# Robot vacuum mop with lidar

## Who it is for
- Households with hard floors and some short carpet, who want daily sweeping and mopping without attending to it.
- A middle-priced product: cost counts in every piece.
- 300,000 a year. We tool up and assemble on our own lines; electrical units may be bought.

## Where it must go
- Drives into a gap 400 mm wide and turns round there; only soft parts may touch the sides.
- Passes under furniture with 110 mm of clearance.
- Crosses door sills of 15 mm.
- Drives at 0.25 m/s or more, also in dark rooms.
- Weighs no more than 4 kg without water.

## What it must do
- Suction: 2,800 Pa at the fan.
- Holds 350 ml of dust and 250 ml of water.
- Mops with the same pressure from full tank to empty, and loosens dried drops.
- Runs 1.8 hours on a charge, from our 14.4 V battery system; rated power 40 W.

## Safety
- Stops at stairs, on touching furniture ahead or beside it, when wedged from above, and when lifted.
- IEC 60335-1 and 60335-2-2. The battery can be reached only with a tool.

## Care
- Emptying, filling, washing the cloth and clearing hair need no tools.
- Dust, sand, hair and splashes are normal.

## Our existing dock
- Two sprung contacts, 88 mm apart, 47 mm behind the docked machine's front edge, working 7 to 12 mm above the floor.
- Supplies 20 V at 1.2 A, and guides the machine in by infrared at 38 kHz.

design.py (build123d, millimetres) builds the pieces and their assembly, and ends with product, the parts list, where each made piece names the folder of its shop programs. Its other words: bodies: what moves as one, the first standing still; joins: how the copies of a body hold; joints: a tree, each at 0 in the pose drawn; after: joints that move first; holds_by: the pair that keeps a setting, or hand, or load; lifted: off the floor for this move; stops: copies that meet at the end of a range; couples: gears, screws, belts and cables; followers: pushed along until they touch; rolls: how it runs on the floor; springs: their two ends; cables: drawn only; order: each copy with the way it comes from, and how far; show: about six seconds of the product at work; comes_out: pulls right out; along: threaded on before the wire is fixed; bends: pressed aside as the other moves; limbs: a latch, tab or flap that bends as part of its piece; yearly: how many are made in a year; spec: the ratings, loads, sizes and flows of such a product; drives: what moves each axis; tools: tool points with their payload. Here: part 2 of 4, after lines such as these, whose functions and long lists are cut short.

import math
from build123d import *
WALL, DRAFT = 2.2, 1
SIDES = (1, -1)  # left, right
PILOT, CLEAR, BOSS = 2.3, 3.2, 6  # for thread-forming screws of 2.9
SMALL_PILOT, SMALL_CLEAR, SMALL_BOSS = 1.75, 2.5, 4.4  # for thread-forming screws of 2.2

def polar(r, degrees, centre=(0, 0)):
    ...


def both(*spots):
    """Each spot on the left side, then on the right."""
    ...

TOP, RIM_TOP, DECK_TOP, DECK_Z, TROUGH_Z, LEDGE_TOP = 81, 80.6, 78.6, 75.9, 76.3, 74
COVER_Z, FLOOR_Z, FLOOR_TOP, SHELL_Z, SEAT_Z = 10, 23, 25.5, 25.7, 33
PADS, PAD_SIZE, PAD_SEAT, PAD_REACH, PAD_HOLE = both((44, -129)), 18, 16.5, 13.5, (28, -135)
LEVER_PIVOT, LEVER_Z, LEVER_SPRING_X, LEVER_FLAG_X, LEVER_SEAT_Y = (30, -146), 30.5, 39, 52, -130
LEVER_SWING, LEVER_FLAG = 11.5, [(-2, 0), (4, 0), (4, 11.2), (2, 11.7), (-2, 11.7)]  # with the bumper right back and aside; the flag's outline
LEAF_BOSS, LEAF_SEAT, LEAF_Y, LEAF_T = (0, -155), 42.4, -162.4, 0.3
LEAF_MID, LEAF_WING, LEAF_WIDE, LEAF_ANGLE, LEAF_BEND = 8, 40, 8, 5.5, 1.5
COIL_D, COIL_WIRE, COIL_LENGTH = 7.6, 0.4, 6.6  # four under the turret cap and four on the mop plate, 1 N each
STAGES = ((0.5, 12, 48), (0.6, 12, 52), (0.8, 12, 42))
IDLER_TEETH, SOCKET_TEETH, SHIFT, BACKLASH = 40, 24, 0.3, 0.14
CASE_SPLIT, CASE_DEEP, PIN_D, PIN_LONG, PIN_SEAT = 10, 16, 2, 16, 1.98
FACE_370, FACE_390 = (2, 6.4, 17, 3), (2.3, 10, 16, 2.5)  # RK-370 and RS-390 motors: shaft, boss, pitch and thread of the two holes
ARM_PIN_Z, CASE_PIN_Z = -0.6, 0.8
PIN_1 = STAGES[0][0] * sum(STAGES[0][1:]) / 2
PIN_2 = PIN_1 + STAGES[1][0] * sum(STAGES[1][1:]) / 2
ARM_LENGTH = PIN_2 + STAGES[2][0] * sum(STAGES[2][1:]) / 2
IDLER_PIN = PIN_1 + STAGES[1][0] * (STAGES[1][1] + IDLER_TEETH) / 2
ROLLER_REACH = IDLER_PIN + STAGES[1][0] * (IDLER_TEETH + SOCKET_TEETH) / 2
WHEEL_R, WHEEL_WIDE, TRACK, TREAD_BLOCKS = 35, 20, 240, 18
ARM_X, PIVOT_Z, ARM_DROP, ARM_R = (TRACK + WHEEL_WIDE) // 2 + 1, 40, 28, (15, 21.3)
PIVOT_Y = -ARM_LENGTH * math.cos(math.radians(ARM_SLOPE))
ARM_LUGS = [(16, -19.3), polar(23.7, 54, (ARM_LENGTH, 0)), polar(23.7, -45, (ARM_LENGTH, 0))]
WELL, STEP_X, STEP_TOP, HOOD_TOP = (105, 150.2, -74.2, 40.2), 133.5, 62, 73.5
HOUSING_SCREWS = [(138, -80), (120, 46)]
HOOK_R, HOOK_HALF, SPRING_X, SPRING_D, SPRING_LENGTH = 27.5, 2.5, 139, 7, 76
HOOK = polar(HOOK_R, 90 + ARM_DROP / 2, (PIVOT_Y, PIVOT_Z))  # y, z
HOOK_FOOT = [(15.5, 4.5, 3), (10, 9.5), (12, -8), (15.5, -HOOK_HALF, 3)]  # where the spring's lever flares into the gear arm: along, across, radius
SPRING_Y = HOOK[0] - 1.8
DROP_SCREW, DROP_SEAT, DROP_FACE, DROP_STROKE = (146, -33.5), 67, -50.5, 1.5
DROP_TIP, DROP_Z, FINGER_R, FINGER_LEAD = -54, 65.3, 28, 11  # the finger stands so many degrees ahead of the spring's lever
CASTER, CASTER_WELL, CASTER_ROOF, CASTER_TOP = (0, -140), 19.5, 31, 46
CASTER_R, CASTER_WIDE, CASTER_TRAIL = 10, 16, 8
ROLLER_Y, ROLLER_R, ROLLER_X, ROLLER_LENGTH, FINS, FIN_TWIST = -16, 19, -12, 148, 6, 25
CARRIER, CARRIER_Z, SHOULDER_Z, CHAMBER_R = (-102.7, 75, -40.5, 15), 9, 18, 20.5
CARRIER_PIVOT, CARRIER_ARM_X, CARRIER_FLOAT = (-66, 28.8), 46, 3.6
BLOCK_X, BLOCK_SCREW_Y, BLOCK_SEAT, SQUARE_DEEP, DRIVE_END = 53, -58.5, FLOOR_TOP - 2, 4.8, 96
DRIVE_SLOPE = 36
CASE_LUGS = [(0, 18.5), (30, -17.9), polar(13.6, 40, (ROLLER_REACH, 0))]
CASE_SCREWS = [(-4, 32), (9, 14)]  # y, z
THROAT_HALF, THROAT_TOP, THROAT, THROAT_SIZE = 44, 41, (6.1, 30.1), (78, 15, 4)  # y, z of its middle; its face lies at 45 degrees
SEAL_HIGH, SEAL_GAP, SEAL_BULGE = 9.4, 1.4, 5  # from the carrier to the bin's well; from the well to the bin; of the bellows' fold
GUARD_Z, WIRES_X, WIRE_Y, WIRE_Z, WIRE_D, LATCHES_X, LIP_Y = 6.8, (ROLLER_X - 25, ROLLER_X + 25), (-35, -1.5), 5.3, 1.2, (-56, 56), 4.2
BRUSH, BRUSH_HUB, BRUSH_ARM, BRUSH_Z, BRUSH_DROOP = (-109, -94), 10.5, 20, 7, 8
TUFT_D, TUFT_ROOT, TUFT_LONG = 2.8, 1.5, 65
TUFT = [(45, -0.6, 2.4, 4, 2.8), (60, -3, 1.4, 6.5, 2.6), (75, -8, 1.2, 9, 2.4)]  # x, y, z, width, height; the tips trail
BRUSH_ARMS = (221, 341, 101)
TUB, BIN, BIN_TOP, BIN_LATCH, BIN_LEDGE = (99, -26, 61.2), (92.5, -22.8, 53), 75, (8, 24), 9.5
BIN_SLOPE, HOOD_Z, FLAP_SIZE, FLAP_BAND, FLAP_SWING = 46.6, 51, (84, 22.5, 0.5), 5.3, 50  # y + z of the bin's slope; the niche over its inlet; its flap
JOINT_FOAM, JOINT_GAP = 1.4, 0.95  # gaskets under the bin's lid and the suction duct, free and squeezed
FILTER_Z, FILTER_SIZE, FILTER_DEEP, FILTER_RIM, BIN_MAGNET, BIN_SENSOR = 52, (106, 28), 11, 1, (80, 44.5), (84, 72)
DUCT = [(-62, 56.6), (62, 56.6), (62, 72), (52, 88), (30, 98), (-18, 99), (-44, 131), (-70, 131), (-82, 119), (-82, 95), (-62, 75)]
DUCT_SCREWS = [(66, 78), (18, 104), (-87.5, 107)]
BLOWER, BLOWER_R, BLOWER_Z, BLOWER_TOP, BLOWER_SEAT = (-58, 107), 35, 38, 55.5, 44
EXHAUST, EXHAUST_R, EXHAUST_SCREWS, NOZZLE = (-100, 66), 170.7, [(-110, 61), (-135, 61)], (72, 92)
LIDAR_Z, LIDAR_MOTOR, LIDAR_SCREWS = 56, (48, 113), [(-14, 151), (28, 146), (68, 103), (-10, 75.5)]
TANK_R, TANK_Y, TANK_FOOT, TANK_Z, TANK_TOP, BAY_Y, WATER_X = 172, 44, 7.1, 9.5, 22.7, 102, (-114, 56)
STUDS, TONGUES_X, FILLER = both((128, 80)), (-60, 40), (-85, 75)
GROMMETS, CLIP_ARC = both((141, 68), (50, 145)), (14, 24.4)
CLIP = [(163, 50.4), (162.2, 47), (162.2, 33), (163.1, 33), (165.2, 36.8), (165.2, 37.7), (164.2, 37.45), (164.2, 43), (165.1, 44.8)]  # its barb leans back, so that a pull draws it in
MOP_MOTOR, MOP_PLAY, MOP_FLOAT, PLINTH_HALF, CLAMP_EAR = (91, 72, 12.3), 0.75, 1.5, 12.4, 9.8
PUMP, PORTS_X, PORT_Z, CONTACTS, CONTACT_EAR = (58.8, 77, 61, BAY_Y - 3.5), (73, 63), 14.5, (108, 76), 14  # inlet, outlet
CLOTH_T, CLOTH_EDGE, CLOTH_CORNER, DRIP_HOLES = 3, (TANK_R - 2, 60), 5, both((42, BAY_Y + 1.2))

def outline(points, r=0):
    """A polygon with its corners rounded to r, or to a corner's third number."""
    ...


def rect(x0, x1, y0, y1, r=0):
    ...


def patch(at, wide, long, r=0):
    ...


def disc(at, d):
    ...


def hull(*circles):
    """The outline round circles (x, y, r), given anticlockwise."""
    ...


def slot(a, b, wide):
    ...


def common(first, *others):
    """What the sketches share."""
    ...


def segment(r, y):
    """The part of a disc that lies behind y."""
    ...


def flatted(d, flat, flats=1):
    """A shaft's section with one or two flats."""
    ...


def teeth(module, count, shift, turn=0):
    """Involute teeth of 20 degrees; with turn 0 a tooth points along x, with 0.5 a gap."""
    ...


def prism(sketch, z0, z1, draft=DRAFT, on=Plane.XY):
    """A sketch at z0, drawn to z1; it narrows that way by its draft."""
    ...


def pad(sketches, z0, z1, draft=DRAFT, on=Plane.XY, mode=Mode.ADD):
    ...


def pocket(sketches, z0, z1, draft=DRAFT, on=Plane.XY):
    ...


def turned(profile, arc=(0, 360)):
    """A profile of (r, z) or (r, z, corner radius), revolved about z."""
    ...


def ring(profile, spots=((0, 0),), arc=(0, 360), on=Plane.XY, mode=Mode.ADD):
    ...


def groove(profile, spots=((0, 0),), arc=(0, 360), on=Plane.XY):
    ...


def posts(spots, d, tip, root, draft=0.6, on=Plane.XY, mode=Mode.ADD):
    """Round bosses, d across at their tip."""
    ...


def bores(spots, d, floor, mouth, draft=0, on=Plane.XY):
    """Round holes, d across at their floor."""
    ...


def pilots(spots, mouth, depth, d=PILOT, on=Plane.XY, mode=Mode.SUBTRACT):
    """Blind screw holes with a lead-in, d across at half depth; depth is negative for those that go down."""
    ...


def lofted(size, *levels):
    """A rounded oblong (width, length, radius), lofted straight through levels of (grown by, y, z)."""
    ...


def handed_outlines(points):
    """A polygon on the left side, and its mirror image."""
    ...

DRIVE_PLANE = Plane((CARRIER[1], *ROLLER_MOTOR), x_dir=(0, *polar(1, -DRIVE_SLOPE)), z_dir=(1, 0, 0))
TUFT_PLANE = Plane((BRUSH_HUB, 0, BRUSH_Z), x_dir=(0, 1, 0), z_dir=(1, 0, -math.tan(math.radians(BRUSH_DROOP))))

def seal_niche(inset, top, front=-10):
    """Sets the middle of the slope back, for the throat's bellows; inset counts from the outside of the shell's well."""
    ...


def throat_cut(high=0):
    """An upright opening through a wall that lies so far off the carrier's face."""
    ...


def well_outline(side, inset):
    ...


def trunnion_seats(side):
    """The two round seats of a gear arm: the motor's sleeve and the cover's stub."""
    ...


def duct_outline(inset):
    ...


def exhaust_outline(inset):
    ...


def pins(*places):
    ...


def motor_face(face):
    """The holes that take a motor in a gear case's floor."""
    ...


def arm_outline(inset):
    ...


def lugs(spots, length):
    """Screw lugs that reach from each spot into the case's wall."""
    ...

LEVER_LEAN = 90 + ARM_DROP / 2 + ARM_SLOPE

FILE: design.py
def make_left_arm():
    with BuildPart() as arm:
        pad([arm_outline(0), *lugs(ARM_LUGS, ARM_LENGTH)], CASE_SPLIT, 0)
        # the spring's lever, tapered from a wide foot, with a notch for the hook
        lever = outline([(HOOK_R + 3, -HOOK_HALF, 1), (HOOK_R + 3, HOOK_HALF, 1), (HOOK_R - 2, HOOK_HALF), *HOOK_FOOT])
        pad(lever.rotate(Axis.Z, LEVER_LEAN), CASE_SPLIT, CASE_SPLIT - 4)
        pocket(slot((HOOK_R, 1.5), (HOOK_R, 4), 2.4).rotate(Axis.Z, LEVER_LEAN), CASE_SPLIT - 4, CASE_SPLIT)
        # the motor's sleeve is the inner trunnion
        ring([(12.4, 0), (14.8, 0), (14.45, -23.4), (14.03, -23.4), (13.95, -27.6), (13.6, -28), (12.8, -28)])
        ring([(6.7, 0), (10.2, 0), (10.1, -5), (6.7, -5)], pins(ARM_LENGTH))
        pad(arm_outline(1.15), CASE_SPLIT, CASE_SPLIT + 1, 0)
        pocket(arm_outline(WALL), CASE_SPLIT + 1, 2)
        posts(pins(PIN_1), 4.2, 4.2, 2, 3)
        posts(pins(PIN_1, PIN_2), 4, ARM_PIN_Z - 1, 0, 3)
        groove([(0, -5), (6.7, -5), (6.7, -3), (7.98, -3), (7.98, -0.1), (8.02, 1.6), (8.3, 2), (0, 2)], pins(ARM_LENGTH))  # seat of a 688 bearing
        motor_face(FACE_370)
        bores(pins(PIN_1, PIN_2), PIN_SEAT, ARM_PIN_Z, CASE_SPLIT)
        pilots(ARM_LUGS, CASE_SPLIT, -8.5, SMALL_PILOT)
    return arm.part


def make_right_arm():
    return mirror(make_left_arm(), Plane.XZ)


def case_cover(case_outline, spots, length, last_pin, pin_z):
    """What both gear covers share: a cup with a lap for the case's lip, screw lugs, pin holes and the output's journal."""
    pad(case_outline(0), CASE_SPLIT, CASE_DEEP)
    pad(lugs(spots, length), CASE_SPLIT, CASE_SPLIT + 2, 0)
    pocket(case_outline(WALL), CASE_SPLIT, CASE_DEEP - 2)
    pocket(case_outline(1), CASE_SPLIT, CASE_SPLIT + 1.2, 0)
    bores(spots, SMALL_CLEAR, CASE_SPLIT, CASE_DEEP)
    end = pin_z + PIN_LONG + 0.1
    posts(pins(PIN_1, last_pin), 4.4, end + 0.8, CASE_DEEP - 1, 3)
    posts(pins(last_pin), 4.2, CASE_DEEP - 2.4, CASE_DEEP - 2, 3)
    posts([(0, 0)], 2.4, 9.5, CASE_DEEP - 2, 3)  # keeps the pinion on its shaft
    for x, d, mouth, floor in [(PIN_1, PIN_D + 0.05, CASE_DEEP - 2, end), (last_pin, PIN_D + 0.05, CASE_DEEP - 2.4, end), (length, 6.25, CASE_DEEP - 2, CASE_DEEP)]:
        groove([(0, mouth), (d / 2 + 0.3, mouth), (d / 2, mouth + 0.3), (d / 2, floor), (0, floor)], pins(x))


def make_left_arm_cover():
    with BuildPart() as cover:
        case_cover(arm_outline, ARM_LUGS, ARM_LENGTH, PIN_2, ARM_PIN_Z)
        ring([(2, CASE_DEEP), (6, CASE_DEEP), (6, CASE_DEEP + 0.6), (4, CASE_DEEP + 0.6), (4, CASE_DEEP + 3.6), (3.6, CASE_DEEP + 4), (2.1, CASE_DEEP + 4)])
        # a finger that presses the drop switch in the last 3 degrees of the arm's fall
        pad(rect(ARM_R[0] - 0.8, FINGER_R, -1.5, 1.5, 0.5).rotate(Axis.Z, LEVER_LEAN + FINGER_LEAD), CASE_SPLIT, CASE_DEEP)
    return cover.part


def make_right_arm_cover():
    return mirror(make_left_arm_cover(), Plane.XZ)


def pinion_on(shaft):
    with BuildPart() as gear:
        pad(teeth(*STAGES[0][:2], SHIFT), 3.8, 8.8, 0)
        pocket(flatted(shaft - 0.06, shaft / 2 - 0.33), 3.8, 8.8, 0)
    return gear.part


def make_pinion():
    return pinion_on(FACE_370[0])


def make_roller_pinion():
    return pinion_on(FACE_390[0])


def make_first_gear():
    with BuildPart() as gear:
        pad(teeth(STAGES[0][0], STAGES[0][2], -SHIFT, 0.5), 4.8, 8, 0)
        pad(teeth(*STAGES[1][:2], SHIFT), 8, 13.3, 0)
        posts([(0, 0)], 4.2, 4.4, 13.8, 0)
        groove([(4.5, 4.8), (9.5, 4.8), (9.3, 6), (4.7, 6)])
        bores([(0, 0)], PIN_D + 0.15, 4, 14)
    return gear.part


def make_second_gear():
    with BuildPart() as gear:
        pad(teeth(STAGES[1][0], STAGES[1][2], -SHIFT, 0.5), 9, 13, 0)
        pad(teeth(*STAGES[2][:2], SHIFT), 2.6, 9, 0)
        posts([(0, 0)], 4.6, 2.2, 13, 0)
        posts([(0, 0)], 7.6, 13.4, 13, 0)
        groove([(3.8, 13), (12.6, 13), (12.4, 11.2), (4, 11.2)])
        bores([(0, 0)], PIN_D + 0.15, 2, 14)
    return gear.part


def make_output_gear():
    with BuildPart() as gear:
        pad(teeth(STAGES[2][0], STAGES[2][2], -SHIFT, 0.5), 3, 8.2, 0)
        groove([(4.6, 8.2), (13, 8.2), (12.8, 5.6), (4.8, 5.6)])
        ring([(0, -3), (4.02, -3), (4.02, 2), (5, 2), (5, 3), (4.1, 3), (4, 13.7), (3, 13.7), (3, 15.6), (2.7, 15.9), (0, 15.9)])
        pad(flatted(7.9, 2.9, 2), -3, -15, 0.5)
        bores([(0, 0)], 2.8, -5, 16, 0.6)
        pilots([(0, 0)], -15, 8.5)
    return gear.part


def make_wheel_hub():
    """Its z is the gear arm's; the dish is open toward the arm."""
    outer, mid, inner, r = -1, -1 - WHEEL_WIDE / 2, -1 - WHEEL_WIDE, WHEEL_R - 5
    with BuildPart() as hub:
        ring([(0, -17), (r - 2.2, -17), (r - 2, inner), (r - 0.3, inner), (r, mid), (r - 0.3, outer), (r - 2, outer), (r - 2.3, -15), (5.6, -15), (5.3, -3), (0, -3)])
        pad([rect(5, r - 1.5, -0.7, 0.7).rotate(Axis.Z, a) for a in range(0, 360, 60)], -15.5, -9)
        pocket(flatted(8, 2.95, 2), -3, -15, 0.5)
        bores([(0, 0)], CLEAR, -17, -15)
        pocket(slot((-2.6, 0), (2.6, 0), 2), -15, -15.5, 0)  # clears the shaft's gate
    return hub.part


def make_tyre():
    """Two rows of blocks, half a step apart."""
    outer, mid, inner, r = -1, -1 - WHEEL_WIDE / 2, -1 - WHEEL_WIDE, WHEEL_R - 5
    step = 360 / TREAD_BLOCKS
    with BuildPart() as tyre:
        ring([(r - 0.3, inner), (WHEEL_R - 2.4, inner), (WHEEL_R - 2.2, mid), (WHEEL_R - 2.4, outer), (r - 0.3, outer), (r, mid)])
        for edge, turn in ((inner, 0), (outer, 0.5)):
            block = turned([(r + 1, edge), (WHEEL_R - 0.2, edge, 1), (WHEEL_R, mid), (r + 1, mid)], (-0.3 * step, 0.3 * step))
            add([block.rotate(Axis.Z, (k + turn) * step) for k in range(TREAD_BLOCKS)])
    return tyre.part


def housing_body(inset):
    """A low box over the gear arm, and a hood over the wheel."""
    x0, _, y0, y1 = WELL
    with BuildPart(mode=Mode.PRIVATE) as body:
        pad(rect(x0 + inset, STEP_X + 0.6 - inset, y0 + inset, y1 - inset, 3.4 - inset), PIVOT_Z, HOOD_TOP - inset)
        pocket(outline([(-90, STEP_TOP - 1 - inset), (y0 + 4, STEP_TOP - 1 - inset), (-40, HOOD_TOP - inset), (-40, 90), (-90, 90)]), 100, 160, 0, Plane.YZ)
        pad(well_outline(1, inset), PIVOT_Z, STEP_TOP - inset)
    return body.part


HOOK_POST = SPRING_Y + SPRING_LENGTH


def hook_window():
    return prism(rect(SPRING_X - 2, SPRING_X + 2, HOOK_POST - 1.2, HOOK_POST + 1.5), STEP_TOP - WALL, HOOK[1] + 0.7, 0.6)


def make_left_housing():
    lean = math.radians(ARM_DROP / 2)
    reach = (STEP_TOP - PIVOT_Z) * math.tan(lean) + HOOK_HALF / math.cos(lean)
    with BuildPart() as housing:
        add(housing_body(0))
        pad([slot((x, y), (x, y - math.copysign(5, y)), 9) for x, y in HOUSING_SCREWS], PIVOT_Z, PIVOT_Z + 2, 0)
        add(housing_body(WALL), mode=Mode.SUBTRACT)
        # the slot's rear end stops the dropping arm; the rib stops the rising one
        pocket(rect(SPRING_X - 2.6, SPRING_X + 2.6, PIVOT_Y - reach - 4, PIVOT_Y + reach), STEP_TOP - WALL, STEP_TOP, 0)
        pad(rect(ARM_X + CASE_SPLIT - 3, ARM_X + CASE_SPLIT + 3, -1.2, 1.2), STEP_TOP - 1, WHEEL_R + ARM_R[1])
        # slot for the cover's finger, hook post of the spring, seat of the drop switch
        pocket(rect(ARM_X + CASE_SPLIT - 0.5, ARM_X + CASE_DEEP + 0.5, PIVOT_Y - 14, DROP_FACE - 1), STEP_TOP - WALL, STEP_TOP, 0)
        pad(rect(SPRING_X - 1.7, SPRING_X + 1.7, HOOK_POST - 4.6, HOOK_POST + 0.4), STEP_TOP, HOOK[1] + 2.4, 0.6)
        pad(rect(SPRING_X - 3.3, SPRING_X + 3.3, HOOK_POST - 4.8, HOOK_POST + 2.8, 1), STEP_TOP, HOOK[1] - 0.8)
        add(hook_window(), mode=Mode.SUBTRACT)
        posts([DROP_SCREW], SMALL_BOSS, DROP_SEAT, STEP_TOP)
        pilots([DROP_SCREW], DROP_SEAT, -6, SMALL_PILOT)
        bores(HOUSING_SCREWS, 4.6, PIVOT_Z, PIVOT_Z + 2)
        add(trunnion_seats(1), mode=Mode.SUBTRACT)
    return housing.part


def make_right_housing():
    return mirror(make_left_housing(), Plane.YZ)


def tube(outer, inner, length):
    with BuildPart() as piece:
        with BuildSketch():
            Circle(outer / 2)
            Circle(inner / 2, mode=Mode.SUBTRACT)
        extrude(amount=length)
    return piece.part


SPRING_WIRE, LEVER_WIRE, LEVER_SPRING_D = 0.9, 0.35, 5
LEVER_SPRING_LENGTH = LEVER_SEAT_Y - LEVER_PIVOT[1] - 1.4


def make_coil_spring():
    return tube(COIL_D, COIL_D - 2 * COIL_WIRE, COIL_LENGTH)


def make_wheel_spring():
    r, hook = (SPRING_D - SPRING_WIRE) / 2, 5.6
    with BuildPart() as spring:
        add(Pos(0, 0, hook) * tube(SPRING_D, SPRING_D - 2 * SPRING_WIRE, SPRING_LENGTH - 2 * hook))
        with BuildSketch(Plane.XZ):
            add(slot((0, r), (0, SPRING_LENGTH - r), 2 * r + 0.7))
            add(slot((0, r), (0, SPRING_LENGTH - r), 2 * r - 0.7), mode=Mode.SUBTRACT)
            add(rect(-SPRING_D, SPRING_D, 0, SPRING_LENGTH), mode=Mode.INTERSECT)
        extrude(amount=SPRING_WIRE / 2, both=True)
    return spring.part


# ---------------------------------------------------------------- caster and bumper levers

CASTER_AXLE, FORK_CHEEK, JAW_TOP = (3, 26), 11, 19  # the skirt keeps the axle in the middle
FORK_FOOT, FORK_TOE, FORK_SLOPE = CASTER_R - 3, (CASTER_TRAIL - 7.6, 3), 38  # the skirt's foot; y and z where its sloping nose hands a sill on to the roller


def fork_nose():
    y, z = FORK_TOE
    return prism(outline([(y, z), polar(60, 180 - FORK_SLOPE, FORK_TOE), (-60, -20), (y, -20)]), -40, 40, 0, Plane.YZ)


def roller_window():
    """Opens the back of the skirt for the trailing roller."""
    half = CASTER_WIDE / 2 + 1
    return prism(rect(-half, half, CASTER_TRAIL + 5.2, 60), FORK_FOOT, JAW_TOP, 3)


def at_axle(*points):
    return outline([(CASTER_TRAIL + y, CASTER_R + z) for y, z in points])


def barb_window():
    """Frees each jaw over its barb, and runs out through the skirt; too narrow for the axle to pass."""
    root = JAW_TOP - CASTER_R
    return at_axle((-1.55, -0.7), (-1.05, -1.2), (-0.3, -1.2), (-0.45, root), (-1.45, root))


def make_caster_fork():
    """About the swivel's axis. Roller and axle click out downward for cleaning, past a sprung jaw in each cheek."""
    top, foot = CASTER_ROOF - 0.5, FORK_FOOT
    with BuildPart() as fork:
        ring([(16.6, foot), (18.6, foot), (18.2, top, 2), (4.6, top), (4.6, CASTER_ROOF), (3.65, CASTER_ROOF), (3.48, CASTER_TOP + 0.3), (0, CASTER_TOP + 0.3), (0, top - 2), (16.2, top - 2)])
        pad([common(patch((side * (CASTER_WIDE / 2 + 1.3), 0), 2.4, 40), disc((0, 0), 35)) for side in SIDES], top - 1, FORK_TOE[1], 0.6)
        add([fork_nose(), roller_window()], mode=Mode.SUBTRACT)
        pocket(outline([(CASTER_TRAIL + 3, FORK_TOE[1]), (13, foot), (20, foot), (20, FORK_TOE[1])]), -12, 12, 0, Plane.YZ)
        r, root = CASTER_AXLE[0] / 2 + 0.05, JAW_TOP - CASTER_R
        seat = at_axle((-4.35, -8), (r + 0.15, -8), (r, 0), (-1.05, 0), (-1.05, -1.5), (-2.1, -3.6), (-3.05, -3.6), (-3.2, root), (-4.1, root))
        pocket([seat, disc((CASTER_TRAIL, CASTER_R), 2 * r)], -FORK_CHEEK, FORK_CHEEK, 0, Plane.YZ)
        pocket(barb_window(), -20, 20, 0, Plane.YZ)
        pilots([(0, 0)], CASTER_TOP + 0.3, -9)
        bores([(0, 0)], 2.8, CASTER_TOP - 10.5, top - 2, 0.6)
    return fork.part


def make_caster_roller():
    half = CASTER_WIDE / 2
    with BuildPart() as roller:
        side = [(3.3, half), (3.5, 1.1), (7.2, 1.1), (7.4, half - 0.6), (8.9, half - 0.6)]
        ring([(1.7, half), *side, (CASTER_R + 0.2, 0, 18), *[(r, -z) for r, z in side[::-1]], (1.7, -half), (1.58, 0)])
    return roller.part


def make_bump_lever():
    """About its pivot, at half height; turned over it serves the other side.

    The bumper's post bears on a face at 45 degrees, so a knock from one side swings that side's lever and hardly the other.
    The flag breaks the beam at 4.7 degrees; it is wider outboard, so that it covers the beam to the end of the swing."""
    spring, flag = LEVER_SPRING_X - LEVER_PIVOT[0], LEVER_FLAG_X - LEVER_PIVOT[0]
    with BuildPart() as lever:
        for way in SIDES:
            pad([disc((0, 0), 9), outline([(0, -1.4), (27, -1.4), (32, -5.1, 0.5), (38, 0.9), (36.3, 2.6), (31.8, -1.8), (27.8, 1.4), (0, 1.4)])], 0, way * 3.4)
        pad(outline([(flag + x, y) for x, y in LEVER_FLAG]), -0.7, 0.7, 0)
        posts([(spring, 0)], 3.6, -4.5, -1, 2, Plane.XZ)
        bores([(0, 0)], 5.85, -4, 4)
    return lever.part


def make_lever_spring():
    return tube(LEVER_SPRING_D, LEVER_SPRING_D - 2 * LEVER_WIRE, LEVER_SPRING_LENGTH)


LEAF_TOP, LEAF_FOOT = LEAF_SEAT - LEAF_BEND - 0.5, (5, 4.5)  # the foot's half width, and its reach past the screw


def make_leaf_spring():
    """Two wings that press the bumper out, and a foot for its screw."""
    with BuildPart() as leaf:
        with BuildSketch(Plane.XY.offset(LEAF_TOP - LEAF_WIDE)):
            tips = [polar(LEAF_WING, 180 + LEAF_ANGLE, (-LEAF_MID, LEAF_Y)), (-LEAF_MID, LEAF_Y), (LEAF_MID, LEAF_Y), polar(LEAF_WING, -LEAF_ANGLE, (LEAF_MID, LEAF_Y))]
            add(outline([*tips, *[(x, y - LEAF_T) for x, y in tips[::-1]]]))
        extrude(amount=LEAF_WIDE)
        end = LEAF_BOSS[1] + LEAF_FOOT[1]
        pad(outline([(LEAF_Y, LEAF_TOP), (LEAF_Y, LEAF_SEAT, LEAF_BEND), (end, LEAF_SEAT), (end, LEAF_SEAT + LEAF_T), (LEAF_Y - LEAF_T, LEAF_SEAT + LEAF_T, LEAF_BEND + LEAF_T), (LEAF_Y - LEAF_T, LEAF_TOP)]), -LEAF_FOOT[0], LEAF_FOOT[0], 0, Plane.YZ)
        bores([LEAF_BOSS], CLEAR, LEAF_SEAT, LEAF_SEAT + 1)
    return leaf.part


PAD_T, PAD_Z, PAD_BEND, PAD_FLANGE = 0.4, COVER_Z - 0.6, 0.5, 17


def make_charging_pad():
    """A hat, screwed under the chassis, that looks through the bottom cover."""
    half, t, r = PAD_SIZE / 2, PAD_T, PAD_BEND
    under = [(half, PAD_Z, r + t), (half, PAD_SEAT, r), (PAD_FLANGE, PAD_SEAT)]
    over = [(PAD_FLANGE, PAD_SEAT + t), (half - t, PAD_SEAT + t, r + t), (half - t, PAD_Z + t, r)]
    with BuildPart() as contact:
        pad(outline(under + over + [(-x, *rest) for x, *rest in (under + over)[::-1]]), -half, half, 0, Plane.XZ)
        bores(both((PAD_REACH, 0)), SMALL_CLEAR, PAD_SEAT, PAD_SEAT + 1)
    return contact.part


# ---------------------------------------------------------------- main roller

def chamber(inset):
    """Skirt, barrel and throat of the carrier; inset by a wall, the room in them."""
    x0, x1, y0, y1 = CARRIER
    r, top = CHAMBER_R + WALL - inset, sum(THROAT) - inset * math.sqrt(2)
    with BuildPart(mode=Mode.PRIVATE) as body:
        with BuildSketch(Plane.YZ):
            add(common(disc((ROLLER_Y, ROLLER_R), 2 * r), rect(-60, 60, ROLLER_R + 0.5, 60)))
            flat = math.sqrt(r * r - 0.25)
            add(outline([(ROLLER_Y - flat - 0.2, CARRIER_Z), (ROLLER_Y + flat + 0.2, CARRIER_Z), (ROLLER_Y + flat, ROLLER_R + 0.5), (ROLLER_Y - flat, ROLLER_R + 0.5)]))
            add(rect(-60, 60, CARRIER_Z, SHOULDER_Z - inset))
        extrude(amount=110, both=True)
        add(prism(outline([(-10, CARRIER_Z), (top - CARRIER_Z, CARRIER_Z), (top - THROAT_TOP + inset, THROAT_TOP - inset), (-10, THROAT_TOP - inset)]), -60, 60, 0, Plane.YZ)
            & prism(rect(-THROAT_HALF + inset, THROAT_HALF - inset, ROLLER_Y + 8 + inset, 30), CARRIER_Z, 50))
        pad(rect(x0 + inset, x1 + 0.7 - inset * 1.2, y0 + inset, y1 - inset), CARRIER_Z, 50, mode=Mode.INTERSECT)
    return body.part


def arm_blank(side):
    x, (y, z) = side * CARRIER_ARM_X, CARRIER_PIVOT
    return prism(rect(x - 1.7, x + 1.7, y - 3.3, -30), CARRIER_Z, z + 4.6, 0.7)


def drive_notch():
    return prism(hull((ROLLER_Y, 0, 7.8), (ROLLER_Y, ROLLER_R, 7.5)), CARRIER[1], CARRIER[1] - 4, 1, Plane.YZ)


def make_carrier():
    (_, x1, y0, _), (y, z) = CARRIER, CARRIER_PIVOT
    stop = FLOOR_TOP + (-50 - y) * math.tan(math.radians(CARRIER_FLOAT))
    with BuildPart() as carrier:
        add(chamber(0))
        # two arms with pivot stubs; their undersides stop the float
        for side in SIDES:
            x = side * CARRIER_ARM_X
            add(arm_blank(side) & prism(outline([(y - 4, stop), (y0 - 2.5, stop), (y0, CARRIER_Z), (-28, CARRIER_Z), (-28, z + 5), (y - 4, z + 5)]), -60, 60, 0, Plane.YZ))
            posts([CARRIER_PIVOT], 4, side * (BLOCK_X + 4), x, 0, Plane.YZ)
            posts([CARRIER_PIVOT], 4.6, side * (BLOCK_X - 4.3), x, 0, Plane.YZ)
        add(chamber(WALL), mode=Mode.SUBTRACT)
        add(throat_cut(), mode=Mode.SUBTRACT)
        # the drive end: a flat face, a notch for the gear case's pilot, two screw bosses
        for (by, bz), top in zip(CASE_SCREWS, (36.8, SHOULDER_Z - 1)):
            pad(common(slot((by, bz), (by, bz + 9), 5.5), rect(-60, 60, 0, top) if bz < 20 else disc((ROLLER_Y, ROLLER_R), 2 * CHAMBER_R + 2)), x1 - 9, x1 - 1, 0, Plane.YZ)
        pocket(rect(-60, 60, 0, 60), x1, x1 + 5, 0, Plane.YZ)
        add(drive_notch(), mode=Mode.SUBTRACT)
        pilots(CASE_SCREWS, x1, -8, on=Plane.YZ)
    return carrier.part


def make_pivot_block():
    """About its screw; the eye lies toward -y."""
    eye, z = CARRIER_PIVOT[0] - BLOCK_SCREW_Y, CARRIER_PIVOT[1]
    with BuildPart() as block:
        for end in (FLOOR_TOP, z + 3.3):
            pad([disc((0, 0), 4.6), rect(-1.2, 1.2, eye, 0)], z, end)
        posts([(eye, z)], 2 * (z - FLOOR_TOP), -4, 4, 0, Plane.YZ)
        bores([(eye, z)], 4.25, -4, 4, on=Plane.YZ)
        pilots([(0, 0)], FLOOR_TOP, 5.3, SMALL_PILOT)
    return block.part


def case_outline(inset):
    middle = (IDLER_PIN, 0, 15.4 - inset)
    return hull((0, 0, 16 - inset), middle, (ROLLER_REACH, 0, 11.2 - inset), middle)


CASE_EARS = [tuple(DRIVE_PLANE.to_local_coords(Vector(CARRIER[1], *at)))[:2] for at in CASE_SCREWS]


def make_gear_case():
    with BuildPart() as case:
        pad([case_outline(-0.17), *lugs(CASE_LUGS, ROLLER_REACH)], 0, CASE_SPLIT)
        pad(hull((ROLLER_REACH, 0, 9), (*CASE_EARS[1], 3.6), (*CASE_EARS[0], 3.6)), 0, 2, 0)
        pad(case_outline(1.15), CASE_SPLIT, CASE_SPLIT + 1, 0)
        pocket(case_outline(WALL), CASE_SPLIT + 1, 2)
        ring([(14, 0), (16, 0), (15.8, -12), (14.15, -12)])  # the motor's collar
        posts(pins(ROLLER_REACH), 14.6, -2, 0, 1.5)
        posts(pins(PIN_1), 4.2, 4.2, 2, 3)
        posts(pins(IDLER_PIN), 4.2, 8.3, 2, 2)
        motor_face(FACE_390)
        bores(pins(PIN_1, IDLER_PIN), PIN_SEAT, CASE_PIN_Z, CASE_SPLIT)
        bores(pins(IDLER_PIN), PIN_D + 0.1, 4.8, CASE_SPLIT, 1.5)
        bores(pins(ROLLER_REACH), 10.7, -2, 2, 1)
        bores(CASE_EARS, CLEAR, 0, 2)
        pilots(CASE_LUGS, CASE_SPLIT, -8.5, SMALL_PILOT)
    return case.part


SOCKET_BEARING_Z = CASE_DEEP - 2


def make_gear_cover():
    with BuildPart() as cover:
        case_cover(case_outline, CASE_LUGS, ROLLER_REACH, IDLER_PIN, CASE_PIN_Z)
        # seat of the socket gear's 684 bearing
        z = SOCKET_BEARING_Z
        posts(pins(ROLLER_REACH), 12.6, z + 5.8, CASE_DEEP - 1, 1)
        groove([(0, z), (4.8, z), (4.52, z + 0.4), (4.48, z + 1.3), (4.48, z + 4), (3.4, z + 4), (3.4, z + 4.5), (0, z + 4.5)], pins(ROLLER_REACH))
    return cover.part


def make_idler_gear():
    with BuildPart() as gear:
        pad(teeth(STAGES[1][0], IDLER_TEETH, -SHIFT, 0.5), 9, 13, 0)
        posts([(0, 0)], 7.6, 8.5, 9, 0)
        posts([(0, 0)], 4.6, 13.4, 13, 0)
        groove([(3, 13), (9, 13), (8.8, 11.2), (3.2, 11.2)])
        bores([(0, 0)], PIN_D + 0.15, 8, 14)
    return gear.part


def make_socket_gear():
    z = SOCKET_BEARING_Z
    with BuildPart() as gear:
        pad(teeth(STAGES[1][0], SOCKET_TEETH, SHIFT), 8.8, 13.2, 0)
        ring([(0, -2), (5, -2), (5.25, -1.7), (5.25, 2.2), (6.1, 2.2), (6.2, 8.8), (2.7, 8.8), (2.7, z), (2.02, z), (2.02, z + 3.7), (1.7, z + 4), (0, z + 4)])
        pocket(patch((0, 0), 5.7, 5.7), -2, 7.5, 0.5)
        groove([(2.7, 13.2), (5, 13.2), (4.9, 9.8), (2.8, 9.8)])
    return gear.part


CORE_HALF, CORE_R, CORE_BORE, PLUG_R, PLUG_DEEP = ROLLER_LENGTH / 2, (9, 8.3), (6.7, 6.9), 9.6, 14  # the bore's radii at a plug's tip and flange


def make_roller_core():
    """Along z, about its middle; a notch in each end takes a plug's dogs."""
    with BuildPart() as core:
        ring([(0, -CORE_HALF), (CORE_R[1], -CORE_HALF), (CORE_R[0], 0), (CORE_R[1], CORE_HALF), (0, CORE_HALF)])
        for way in SIDES:
            groove([(0, way * 1.2), (6, way * 1.2), (CORE_BORE[0], way * (CORE_HALF - PLUG_DEEP)), (CORE_BORE[1], way * CORE_HALF), (0, way * CORE_HALF)])
            pocket(patch((0, 0), 20, 3.1), way * CORE_HALF, way * (CORE_HALF - 2.6), 0)
    return core.part


def make_roller_fins():
    """A sleeve with chevron blades, notched where the guard's wires pass."""
    half = CORE_HALF - 3
    end_r = CORE_R[0] - (CORE_R[0] - CORE_R[1]) * half / CORE_HALF
    blade = outline([(9.5, -0.9), (ROLLER_R - 0.02, -0.5), (ROLLER_R - 0.02, 0.5), (9.5, 0.9)]).face()
    with BuildPart() as fin:
        add([Solid.extrude_linear_with_rotation(blade, (0, 0, 0), (0, 0, way * half), way * FIN_TWIST) for way in SIDES])
        pocket([disc((0, 0), 50)], WIRES_X[0] - ROLLER_X - 3, WIRES_X[0] - ROLLER_X + 3, 0)
        pocket([disc((0, 0), 50)], WIRES_X[1] - ROLLER_X - 3, WIRES_X[1] - ROLLER_X + 3, 0)
    with BuildPart() as fins:
        ring([(end_r, -half), (10.2, -half), (10.2, half), (end_r, half), (CORE_R[0], 0)])
        add([fin.part.rotate(Axis.Z, DRIVE_SLOPE - 90 + k * 360 / FINS) for k in range(FINS)])
    return fins.part

def roller_plug():
    """A flanged cup that is welded into the core's end, at z = 0."""
    tip, r = (bore + 0.04 for bore in CORE_BORE)
    ring([(5.1, -PLUG_DEEP), (tip - 0.4, -PLUG_DEEP), (tip, 0.4 - PLUG_DEEP), (r, 0), (PLUG_R, 0), (PLUG_R, 1.8), (0, 1.8), (0, 0), (4.8, 0)])
    pad([patch(at, 2.4, 2.9) for at in both((7.1, 0))], 0, -2.4, 0)


def make_drive_plug():
    shoulder = CARRIER[1] - 2.3 - ROLLER_X - CORE_HALF
    with BuildPart() as plug:
        roller_plug()
        posts([(0, 0)], 7.6, shoulder, 1)
        pad(patch((0, 0), 5.4, 5.4, 0.5), shoulder, shoulder + 0.3 + SQUARE_DEEP, 0.5)
        bores([(0, 0)], 2.4, shoulder + 3, 0, 1)
    return plug.part


def make_idle_plug():
    with BuildPart() as plug:
        roller_plug()
        ring([(0, 1), (2.7, 1), (2.7, 3), (2.02, 3), (2.02, 6.7), (1.7, 7), (0, 7)])
        bores([(0, 0)], 2.4, 1.5, 0)
    return plug.part


def make_end_cap():
    """Holds the idle end's 684 bearing, and fills the barrel's section; z as the idle plug's."""
    foot = CARRIER_Z - ROLLER_R
    with BuildPart() as cap:
        with BuildSketch(Plane.XY.offset(7)):
            add(common(disc((0, 0), 2 * CHAMBER_R - 0.4), rect(-30, 30, 0, 30)))
            add(rect(0.2 - CHAMBER_R, CHAMBER_R - 0.2, foot + 0.1, 0))
        extrude(amount=1.8)
        ring([(4.48, 7), (4.48, 4.1), (4.52, 3.2), (4.8, 2.8), (6.4, 2.8), (6.5, 7)])
        bores([(0, 0)], 6.8, 7, 7.7)
    return cap.part


LATCH_BARB, LATCH_BAR, GUARD_END = 0.75, 17, CARRIER[3] + 2.4  # a barb's reach; half the length of a torsion bar; y


def latch_windows():
    """Under each barb: the front pair has a ramp of 45 degrees, the rear pair is square."""
    windows = []
    for y, way, catch in ((CARRIER[2], -1, [(-LATCH_BARB, 0.65), (0.2, -0.3)]), (CARRIER[3], 1, [(-LATCH_BARB, 0.1), (0.2, 0.1)])):
        section = outline([(y + way * u, z) for u, z in [(0.2, GUARD_Z), (-1.4, GUARD_Z), (-1.4, SHOULDER_Z + catch[0][1]), *[(u, SHOULDER_Z + v) for u, v in catch]]])
        windows += [prism(section, x - 6, x + 6, 0, Plane.YZ) & prism(rect(x - 5.2, x + 5.2, *sorted((y + way * 0.2, y - way * 1.4))), GUARD_Z, 25, 0.5) for x in LATCHES_X]
    return windows


def bar_slits():
    return [prism(patch((x, CARRIER[3] - 0.6), 2 * LATCH_BAR, 1.6), GUARD_Z, CARRIER_Z, 0.5) for x in LATCHES_X]


NOSE = [(-1, GUARD_Z), (-2, GUARD_Z), (-6, 12), (-4.4, 12), (-2, CARRIER_Z), (-1, CARRIER_Z)]  # y from the carrier's front, z
SKID_Z, CAP_BACK = 0.3, ROLLER_X - CORE_HALF - 8.8


def nose_blank():
    x0, x1, y0, _ = CARRIER
    return prism(rect(x0 + 3, x1 - 3, y0 - 30, y0 - 1), GUARD_Z, 12, 3)


def make_guard():
    x0, x1, y0, y1 = CARRIER
    wire_ends = [(x, y) for x in WIRES_X for y in WIRE_Y]
    with BuildPart() as guard:
        with BuildSketch(Plane.XY.offset(GUARD_Z)):
            add(rect(x0, x1, y0 - 2, GUARD_END, 2))
            add([patch((x, GUARD_END + 3), 12, 10, 2) for x in LATCHES_X])
            add(rect(ROLLER_X - CORE_HALF, ROLLER_X + CORE_HALF, ROLLER_Y - 17, ROLLER_Y + 17, 2), mode=Mode.SUBTRACT)
            add([slot((x, WIRE_Y[1]), (x, 1), 4) for x in WIRES_X])
            add(patch((ROLLER_X, LIP_Y), ROLLER_LENGTH - 4, 1.5), mode=Mode.SUBTRACT)
        extrude(amount=CARRIER_Z - GUARD_Z)
        posts(wire_ends, 3.2, CARRIER_Z + 2, CARRIER_Z, 4)
        bores(wire_ends, WIRE_D + 0.1, GUARD_Z, CARRIER_Z + 2)
        # a nose for sills, and two skids that carry the carrier on the floor; the right one leaves room for the side brush
        add(prism(outline([(y0 + u, z) for u, z in NOSE]), x0, x1, 0, Plane.YZ) & nose_blank())
        for side, front in zip(SIDES, (y0, -24)):
            runner = outline([(front, GUARD_Z), (front + 9, SKID_Z, 4), (y1 - 7, SKID_Z, 4), (y1, GUARD_Z)])
            add(prism(runner, x0, x1, 0, Plane.YZ) & prism(patch((ROLLER_X + side * (CORE_HALF + 2.5), 0), 2, 100), GUARD_Z, 0))
        # ribs that centre it in the carrier, and two that hold the roller in its socket
        pad([rect(x0 + 8, x0 + 30, y1 - 4, y1 - 2.4), rect(x1 - 40, x1 - 14, y1 - 4, y1 - 2.4), rect(x0 + 2.4, x0 + 4, 6, y1 - 3), rect(x1 - 3.8, x1 - 2.2, -37.5, -33)], CARRIER_Z, CARRIER_Z + 1.8, 0)
        keeper = outline([(CAP_BACK - 0.2, CARRIER_Z), (CAP_BACK - 0.3, SHOULDER_Z), (CAP_BACK - 1.5, SHOULDER_Z + 3), (CAP_BACK - 4.6, SHOULDER_Z + 3), (CAP_BACK - 5.2, CARRIER_Z)])
        add([prism(keeper, 0, 40, 0, Plane.XZ) & prism(patch((CAP_BACK, ROLLER_Y + side * 6), 20, 1.6), CARRIER_Z, 25, 0.6) for side in SIDES])
        # four latches on the carrier's shoulders; the rear two stand on torsion bars, and let go when a finger pulls their tabs down with 4 N
        for y, way in ((y0, -1), (y1, 1)):
            hook = [(0, CARRIER_Z - 1), (1.5, CARRIER_Z - 1), (1.2, SHOULDER_Z + 2.5), (0.3, SHOULDER_Z + 2.5), (-LATCH_BARB, SHOULDER_Z + 0.8), (-LATCH_BARB, SHOULDER_Z - 0.5), (0, SHOULDER_Z - 0.5)]
            for x in LATCHES_X:
                add(prism(outline([(y + way * u, z) for u, z in hook]), x - 6, x + 6, 0, Plane.YZ) & prism(patch((x, y), 10, 10), CARRIER_Z - 1, 25, 0.6))
        add(latch_windows() + bar_slits(), mode=Mode.SUBTRACT)
    return guard.part


WIRE_BEND, CLINCH_BEND, CLINCH_Z, CLINCH_LONG = 1.8, 0.9, CARRIER_Z + 2.7, 2.2
WIRE_TOP = CLINCH_Z + CLINCH_LONG - (2 - math.pi / 2) * CLINCH_BEND  # of a leg before it is clinched


def wire_along(corners, radii):
    with BuildPart() as wire:
        with BuildLine() as path:
            FilletPolyline(*[(0, y, z) for y, z in corners], radius=radii)
        with BuildSketch(Plane(path.line @ 0, z_dir=path.line % 0)):
            Circle(WIRE_D / 2)
        sweep(path=path.line)
    return wire.part


def make_guard_wire():
    """A staple, clinched over the guard's bosses."""
    front, rear = WIRE_Y
    corners = [(front + CLINCH_LONG, CLINCH_Z), (front, CLINCH_Z), (front, WIRE_Z), (rear, WIRE_Z), (rear, CLINCH_Z), (rear - CLINCH_LONG, CLINCH_Z)]
    return wire_along(corners, [CLINCH_BEND, WIRE_BEND, WIRE_BEND, CLINCH_BEND])


LIP_HALF = [(0.5, SKID_Z), (0.7, GUARD_Z - 2), (1.35, GUARD_Z), (0.75, GUARD_Z), (0.75, CARRIER_Z), (2, CARRIER_Z), (2, CARRIER_Z + 1.2)]  # blade, barb, head
LIP_SECTION = LIP_HALF + [(-y, z) for y, z in LIP_HALF[::-1]]
LIP_LENGTH = ROLLER_LENGTH - 4.5


def make_guard_lip():
    with BuildPart() as lip:
        with BuildSketch(Plane.YZ):
            add(outline(LIP_SECTION))
        extrude(amount=LIP_LENGTH / 2, both=True)
    return lip.part


SEAL_LIP = SEAL_HIGH + WALL + SEAL_GAP


def seal_bore(more=0):
    w, high = WALL, SEAL_HIGH
    levels = [(-1, w + 1, -w - 1), (-1, 0, 0), (-0.5, 0, 0.8), (SEAL_BULGE - 0.8, 0, high / 2), (-0.5, 0, high - 0.8), (-1, 0, high), (-1, -w, high + w), (2.2, -w, SEAL_LIP + 0.4)]
    return lofted(THROAT_SIZE, *[(grown + more, y, z) for grown, y, z in levels])


def make_throat_seal():
    """A bellows of one fold, 0.5 thick, buttoned into the carrier and into the bin's well; it follows the whole float with under 2 N.

    Its necks stand upright in the sloping walls. Its lip is drawn 0.4 into the bin."""
    w, high, lip = WALL, SEAL_HIGH, SEAL_LIP
    with BuildPart() as seal:
        add(lofted(THROAT_SIZE, (0, w + 0.7, -w - 1), (0.7, w, -w - 0.6), (0.7, w, -w)))
        add(lofted(THROAT_SIZE, (0, w, -w), (0, 0, 0)))
        add(lofted(THROAT_SIZE, (1.5, 0, 0), (1.5, 0, 0.6), (0.3, 0, 0.8), (SEAL_BULGE, 0, high / 2), (0.3, 0, high - 0.8), (1.5, 0, high - 0.6), (1.5, 0, high)))
        add(lofted(THROAT_SIZE, (0, 0, high), (0, -w, high + w)))
        add(lofted(THROAT_SIZE, (0.8, -w, high + w), (2.8, -w, lip), (2.8, -w, lip + 0.4)))
        add(seal_bore(), mode=Mode.SUBTRACT)
    return seal.part


# ---------------------------------------------------------------- side brush

BRUSH_TURNS, BRUSH_TOP = [bearing - BRUSH_ARMS[0] for bearing in BRUSH_ARMS], BRUSH_Z + 2.4


def make_brush_hub():
    """The rigid middle; three lugs key the soft arms to it"""
    with BuildPart() as hub:
        ring([(0, 3), (6.9, 3, 1), (7, BRUSH_Z), (6.95, BRUSH_TOP), (5.3, BRUSH_TOP), (5.2, 14), (0, 14)])
        pad([rect(6, 8.4, -1.2, 1.2).rotate(Axis.Z, turn + 60) for turn in BRUSH_TURNS], BRUSH_Z, BRUSH_Z - 1.8, 0)
        pocket(patch((0, 0), 5.7, 5.7), 14, 9.2, 0.6)
        # two sprung fingers hook over the shaft's button, and let go when the brush is pulled down
        bores([(0, 0)], 9, 8.2, 3, 1)
        pad([patch((side * 2.2, 0), 1.3, 3.2) for side in SIDES], 8.4, 4.3)
        pocket(patch((0, 0), 3.9, 3.9), 9.3, 5.1, 0.5)
    return hub.part


def make_brush_arms():
    """A soft ring whose three arms slope down, so that the bristles press on the floor and the arms give way to a sill"""
    planes = [Plane(Rot(0, 0, turn) * TUFT_PLANE.location) for turn in BRUSH_TURNS]
    hub = make_brush_hub()
    with BuildPart() as arms:
        ring([(6, 4), (9.6, 4, 1), (BRUSH_HUB, BRUSH_Z), (10, BRUSH_TOP, 0.8), (6, BRUSH_TOP)])
        for plane in planes:
            posts([(0, 0)], 4.4, BRUSH_ARM, -1.6, 0, plane)
            bores([(0, 0)], TUFT_D, TUFT_ROOT, BRUSH_ARM, on=plane)
        add(hub, mode=Mode.SUBTRACT)
    return arms.part


def make_tuft():
    """Straight nylon bristles, whose tips the floor bends up by 3.5."""
    with BuildPart() as tuft:
        posts([(0, 0)], TUFT_D, TUFT_ROOT, BRUSH_ARM + 1, 0, TUFT_PLANE)
        with BuildSketch(TUFT_PLANE.offset(BRUSH_ARM + 1)):
            Circle(TUFT_D / 2)
        for x, y, z, wide, high in TUFT:
            with BuildSketch(Plane((x, y, z), x_dir=(0, 1, 0), z_dir=(1, 0, 0))):
                Ellipse(wide / 2, high / 2)
        loft()
    return tuft.part


# ---------------------------------------------------------------- bin and air way

def bin_body(inset):
    with BuildPart(mode=Mode.PRIVATE) as body:
        shelf, floor, shift = 45 + WALL + inset, 26 + WALL + inset, inset * math.tan(math.radians(22.5))
        front = BIN_SLOPE - 45 - WALL + shift
        pad(rect(-BIN[0] + inset, BIN[0] - inset, BIN[1] + inset, BIN[2] - inset, 5 - inset), BIN_TOP, floor)
        pocket(outline([(-40, 20), (front + shelf - 20, 20), (front, shelf), (-18.5 + shift, shelf), (-40, shelf + 21.5 + shift)]), -110, 110, 0, Plane.YZ)
        add(seal_niche(WALL + SEAL_GAP + inset, HOOD_Z + inset, -2.5 - inset), mode=Mode.SUBTRACT)
    return body.part


def filter_window(outside=2):
    return prism(patch((0, FILTER_Z), FILTER_SIZE[0] + 2 * FILTER_RIM, FILTER_SIZE[1] + 2 * FILTER_RIM, 2 + FILTER_RIM), -BIN[2] - outside, 4 - BIN[2], 0, Plane.XZ)


def inlet_cut():
    return prism(patch((0, THROAT[0] + (SEAL_HIGH + SEAL_GAP) / math.sqrt(2)), THROAT_SIZE[0] - 1.5, 10.8, 2), 30, 52, 1)


def make_bin():
    with BuildPart() as box:
        add(bin_body(0))
        pad([rect(side * BIN[0] - 1, side * BIN[0] + 1, BIN_LATCH[0] - 2, BIN_LATCH[1] + 2) for side in SIDES], BIN_TOP, BIN_TOP - BIN_LEDGE)
        add(bin_body(2), mode=Mode.SUBTRACT)
        add(inlet_cut(), mode=Mode.SUBTRACT)
        # a cup holds the magnet
        ring([(5.1, 30), (6.6, 30), (6.6, 33), (5.4, 33), (5.1, 32.7)], [BIN_MAGNET])
        add(filter_window(), mode=Mode.SUBTRACT)
    return box.part


def make_bin_flap():
    """Lies over the inlet, stuck down along its upper edge; 50 Pa of suction lift it, and it falls shut on the dirt."""
    wide, long, thick = FLAP_SIZE
    with BuildPart() as flap:
        with BuildSketch():
            RectangleRounded(wide, long, FOAM_CORNER, align=(Align.CENTER, Align.MIN))
        extrude(amount=thick)
    return flap.part


RIM_BEAD = 2.5  # behind the filter's flange


def make_filter_rim():
    """Stretched round the filter's frame, and squeezed by a fifth in the bin's window; its bead clicks in behind the wall."""
    size, skin = (*FILTER_SIZE, 2), FILTER_RIM + 0.25
    with BuildPart() as rim:
        add(lofted(size, (skin, 0, 0), (skin, 0, -2.1), (skin + 0.45, 0, -RIM_BEAD), (0.6, 0, -4)))
        pocket(patch((0, 0), *size), 0, -4, 0)
    return rim.part


MESH_T = 0.3


def make_filter_mesh():
    """A washable net that keeps hair and grit out of the pleats."""
    with BuildPart() as net:
        with BuildSketch():
            RectangleRounded(*FILTER_SIZE, 2)
        extrude(amount=MESH_T)
    return net.part


BIN_LID_Z, BIN_HOOK_Z = BIN_TOP + JOINT_GAP, BIN_TOP - BIN_LEDGE


def bin_rim(inset):
    return rect(inset - BIN[0], BIN[0] - inset, BIN[1] + inset, BIN[2] - inset, 5 - inset)


def bin_latch_windows():
    return [prism(rect(*sorted((side * (BIN[0] + 0.05), side * (BIN[0] + 1.4))), BIN_LATCH[0] - 0.2, BIN_LATCH[1] + 0.2), BIN_LID_Z + 2, BIN_HOOK_Z, 0.5) for side in SIDES]


def make_bin_lid():
    grips = [(0, 3), (0, 27)]
    with BuildPart() as lid:
        pad([bin_rim(0), rect(-BIN[0] - 2.8, BIN[0] + 2.8, BIN_LATCH[0] - 4, BIN_LATCH[1] + 4, 1.5)], BIN_LID_Z, BIN_LID_Z + 2, 0)
        pad(bin_rim(2.2), BIN_LID_Z, BIN_LID_Z - 6, 2)
        pocket(bin_rim(3.6), BIN_LID_Z - 6, BIN_LID_Z)
        # two upright finger wells with a bar between them to pinch, and a latch at each end
        pad([patch(at, 32, 18, 6) for at in grips], BIN_LID_Z, BIN_LID_Z - 14)
        pocket([patch(at, 28.5, 14.5, 4.2) for at in grips], BIN_LID_Z + 2, BIN_LID_Z - 12.2)
        for side in SIDES:
            hook = [(1.2, BIN_LID_Z), (2.7, BIN_LID_Z), (2.45, BIN_HOOK_Z - 2.6), (1.5, BIN_HOOK_Z - 2.6), (0.25, BIN_HOOK_Z - 0.4), (0.25, BIN_HOOK_Z), (1.2, BIN_HOOK_Z)]
            add(prism(outline([(side * (BIN[0] + u), z) for u, z in hook]), 0, -40, 0, Plane.XZ) & prism(rect(-100, 100, *BIN_LATCH), BIN_LID_Z, BIN_HOOK_Z - 3))
        add(bin_latch_windows(), mode=Mode.SUBTRACT)
    return lid.part


def foam_frame(edge, wide):
    """A flat gasket, so wide inside that outline."""
    with BuildPart() as gasket:
        with BuildSketch():
            add(edge(0))
            add(edge(wide), mode=Mode.SUBTRACT)
        extrude(amount=JOINT_FOAM)
    return gasket.part


def make_bin_gasket():
    return foam_frame(bin_rim, WALL)


def make_duct_gasket():
    return foam_frame(duct_outline, WALL)


GASKET, GASKET_HOLE, FOAM_CORNER = (FILTER_SIZE[0] + 8, FILTER_SIZE[1] + 8, 4), (FILTER_SIZE[0] - 4, FILTER_SIZE[1] - 4, 2), 1
GASKET_T, SEAL_T, SEAL_D, PAD_FOAM, MUFFLER = 4.2, 4.5, (46, 34), (12, 34, 3), (54, 30, 8)


def make_filter_gasket():
    with BuildPart() as gasket:
        with BuildSketch():
            RectangleRounded(*GASKET)
            RectangleRounded(*GASKET_HOLE, mode=Mode.SUBTRACT)
        extrude(amount=GASKET_T)
    return gasket.part


def duct_windows():
    """Each with a sloping sill, which the filter's gasket slides over."""
    y, z = DUCT[0][1], FILTER_Z - FILTER_SIZE[1] / 2 + 2
    sill = outline([(y - 1.6, z - 1.6), (y + 0.3, z - 1.6), (y + 1.5, z + 0.6), (y - 1.6, z + 0.6)])
    return [prism(patch((x, FILTER_Z), 31, FILTER_SIZE[1] - 4, 1.5), -55, -60.5, on=Plane.XZ) + prism(sill, x - 14, x + 14, 0, Plane.YZ) for x in (-33.5, 0, 33.5)]


def make_suction_duct():
    """A tall header behind the filter, a dome, and a flat way under the blower."""
    header = lambda inset: common(duct_outline(inset), rect(-70, 70, 50, 70 - inset))
    dome = lambda inset: common(duct_outline(inset), rect(-20 + inset, 70, 50, 110))
    with BuildPart() as duct:
        pad(duct_outline(0), SEAT_Z, SEAT_Z + 2)
        pad(header(0), SEAT_Z, 71.2)
        pad(dome(0), SEAT_Z, 50)
        # a fin leads the filter's gasket in as the bin goes down
        fin = outline([(57.3, 71.2), (60.2, 71.2), (60.1, DECK_Z - 0.3), (59.1, DECK_Z - 0.3)])
        add(prism(fin, -60, 60, 0, Plane.YZ) & prism(rect(-58, 58, 50, 70), 71.2, DECK_Z))
        pad([slot(at, polar(4, a, at), 8) for at, a in zip(DUCT_SCREWS, (200, 270, 0))], SEAT_Z, SEAT_Z + 2, 0)
        pocket(header(2), SEAT_Z, 69.2)
        pocket(dome(2), SEAT_Z, 48)
        posts(LIDAR_SCREWS[3:], BOSS, LIDAR_Z, 49)
        posts(LIDAR_SCREWS[3:], BOSS, 46.5, 49, 0)
        pilots(LIDAR_SCREWS[3:], LIDAR_Z, -8.3)
        add(duct_windows(), mode=Mode.SUBTRACT)
        bores([BLOWER], SEAL_D[1], SEAT_Z, SEAT_Z + 2)
        bores(DUCT_SCREWS, CLEAR, SEAT_Z, SEAT_Z + 2)
    return duct.part


def make_blower_seal():
    return tube(*SEAL_D, SEAL_T)


def exhaust_body():
    return prism(common(exhaust_outline(0), disc((0, 0), 2 * EXHAUST_R)), BLOWER_Z, 59)


def make_exhaust_duct():
    with BuildPart() as duct:
        add(exhaust_body())
        pad([slot((x, y), (x, y + 3), 8) for x, y in EXHAUST_SCREWS], BLOWER_Z, BLOWER_Z + 2, 0)
        pocket(exhaust_outline(2), BLOWER_Z, 57)
        pocket(rect(EXHAUST[0] - 5, EXHAUST[0] + 5, NOZZLE[0] - 0.6, NOZZLE[1] + 0.6), BLOWER_Z, BLOWER_TOP + 0.3)
        bores(EXHAUST_SCREWS, CLEAR, BLOWER_Z, BLOWER_Z + 2)
    return duct.part


def foam_block(long, wide, thick):
    with BuildPart() as block:
        with BuildSketch():
            RectangleRounded(long, wide, FOAM_CORNER)
        extrude(amount=thick)
    return block.part


def make_muffler():
    return foam_block(*MUFFLER)


def make_battery_pad():
    return foam_block(*PAD_FOAM)


# ---------------------------------------------------------------- mop

PORT_D, SPIGOT_D = 6, 4
CLAMP_SCREWS = [(MOP_MOTOR[0] + side * CLAMP_EAR, MOP_MOTOR[1] + 10) for side in SIDES]


def water_outline(inset):
    """The tank's wet room: its middle, and all of its rear."""
    (x0, x1), y = WATER_X, BAY_Y + inset
    room = outline([(x0 + inset, TANK_Y + 2 + inset), (x1 - inset, TANK_Y + 2 + inset), (x1 - inset, y), (190, y), (190, 190), (-190, 190), (-190, y), (x0 + inset, y)], 3)
    return common(room, disc((0, 0), 2 * (TANK_R - 2 - inset)))


def pump_ports(reach=3):
    return [prism(disc((x, PORT_Z), PORT_D), -BAY_Y + reach, -BAY_Y - 1, 0, Plane.XZ) for x in PORTS_X]


def gallery(grown):
    """A closed way from the pump's outlet across the tank, over both drip holes."""
    end, x0, x1 = DRIP_HOLES[1][0] - 4 - grown, PORTS_X[1] - 3.7 - grown, PORTS_X[1] + 3.7 + grown
    return outline([(end, BAY_Y - grown), (x1, BAY_Y - grown), (x1, BAY_Y + 5.7 + grown), (x0, BAY_Y + 5.7 + grown), (x0, BAY_Y + 2.4 + grown), (end, BAY_Y + 2.4 + grown)])


def stud_ramps():
    """Under each slot's mouth; they lift a tank that comes in low onto the studs' heads."""
    under = TANK_TOP - 2
    return [prism(outline([(TANK_Y, under), (TANK_Y + 12, under), (TANK_Y, under + 0.95)]), x - 9.8, x + 9.8, 0, Plane.YZ) for x, _ in STUDS]


def clip_arcs():
    return [CLIP_ARC, (180 - CLIP_ARC[1], 180 - CLIP_ARC[0])]


DRY_X, BAY_LIP_Z = (WATER_X[1] + 2, 114.4), TANK_TOP - 3.2  # the bay of pump, motor and contacts


def tongues():
    return [rect(x - 10, x + 10, TANK_Y - 7, TANK_Y + 1, 2) for x in TONGUES_X]


def make_tank():
    under = TANK_TOP - 2
    filler = lambda inset: hull((*FILLER, 13 - inset), (FILLER[0] + 18, FILLER[1], 7.5 - inset))
    with BuildPart() as tank:
        pad(segment(TANK_R, TANK_Y), TANK_Z, TANK_TOP)
        pad(tongues(), under, TANK_TOP, 0)
        pocket(water_outline(0), TANK_Z, under)
        # bays for the studs, and one for the electrics, which a wall of the floor shuts in front
        pocket([common(disc((0, 0), 2 * TANK_R - 4), rect(*xs, 30, BAY_Y - 2, 1)) for xs in (DRY_X, (DRY_X[1] + 1.6, 190), (-190, WATER_X[0] - 2))], TANK_Z, under)
        pad(rect(DRY_X[0] - 1, DRY_X[1] + 1, TANK_Y + 0.3, TANK_Y + 12), under, BAY_LIP_Z, 0)
        posts(GROMMETS[2:], 18.6, TANK_Z, under, 1)
        bores(GROMMETS[2:], 14.6, under, TANK_Z, 1)
        pad(filler(0), under, under - 1.6, 0)
        pad([patch((x, 110), 1.8, 50) for x in (-30, 20)], under + 1, under - 3, 0.6)
        # a hood round the port, open only at the floor, lets the pump empty the tank
        pad(rect(PORTS_X[0] - 6, PORTS_X[0] + 6, BAY_Y - 1, BAY_Y + 10.2, 1), under, TANK_Z + 1.3)
        pad(gallery(1.7), under, TANK_Z)
        pocket(rect(PORTS_X[0] - 4.3, PORTS_X[0] + 4.3, BAY_Y + 0.02, BAY_Y + 8.5), TANK_Z + 1.3, under)
        pocket(gallery(-0.02), TANK_Z, under)
        pocket(filler(1.8), TANK_TOP - 1.6, TANK_TOP, 0)
        bores([FILLER], 14, under - 2, TANK_TOP)
        bores(GROMMETS, 9.4, under, TANK_TOP)
        pocket(patch(CONTACTS, 7, 18), under, TANK_TOP, 0)
        add(pump_ports() + stud_ramps(), mode=Mode.SUBTRACT)
        # a ramp that presses the contacts' pins in by 1, and a funnel and slot for each stud
        pocket(outline([(TANK_Y - 1, TANK_TOP - 1.5), (TANK_Y + 11, TANK_TOP), (TANK_Y - 1, TANK_TOP)]), CONTACTS[0] - 3, CONTACTS[0] + 3, 0, Plane.YZ)
        for x, y in STUDS:
            half = [(10, TANK_Y - 1 - y), (3.3, TANK_Y + 15 - y), (3.3, 1), (1.3, 3.05)]
            pocket(outline([(x + u, y + v) for u, v in half] + [(x - u, y + v) for u, v in half[::-1]]), under, TANK_TOP, 0)
        # each end of the outer wall is cut free as a ribbed clip; it lets go of the chassis' lug when it is pressed in by 1
        for arc in clip_arcs():
            groove([(TANK_R - 5.6, under), (TANK_R - 2.1, under), (TANK_R - 2.1, TANK_TOP), (TANK_R - 5.6, TANK_TOP)], arc=arc)
        pad(handed_outlines(CLIP), TANK_Z, TANK_TOP, 0.6)
        posts(both(*[polar(TANK_R - 0.4, CLIP_ARC[0] + a) for a in (2.5, 3.7, 4.9)]), 1.5, TANK_TOP - 1, TANK_Z, 1)
    return tank.part


PLATE_Z = CLOTH_T + 2
GROMMET_Z = PLATE_Z + COIL_LENGTH
CUP_Z, CUP_TOP, GROMMET_TOP = GROMMET_Z + 1.4, GROMMET_Z + 3, GROMMET_Z + 4.4
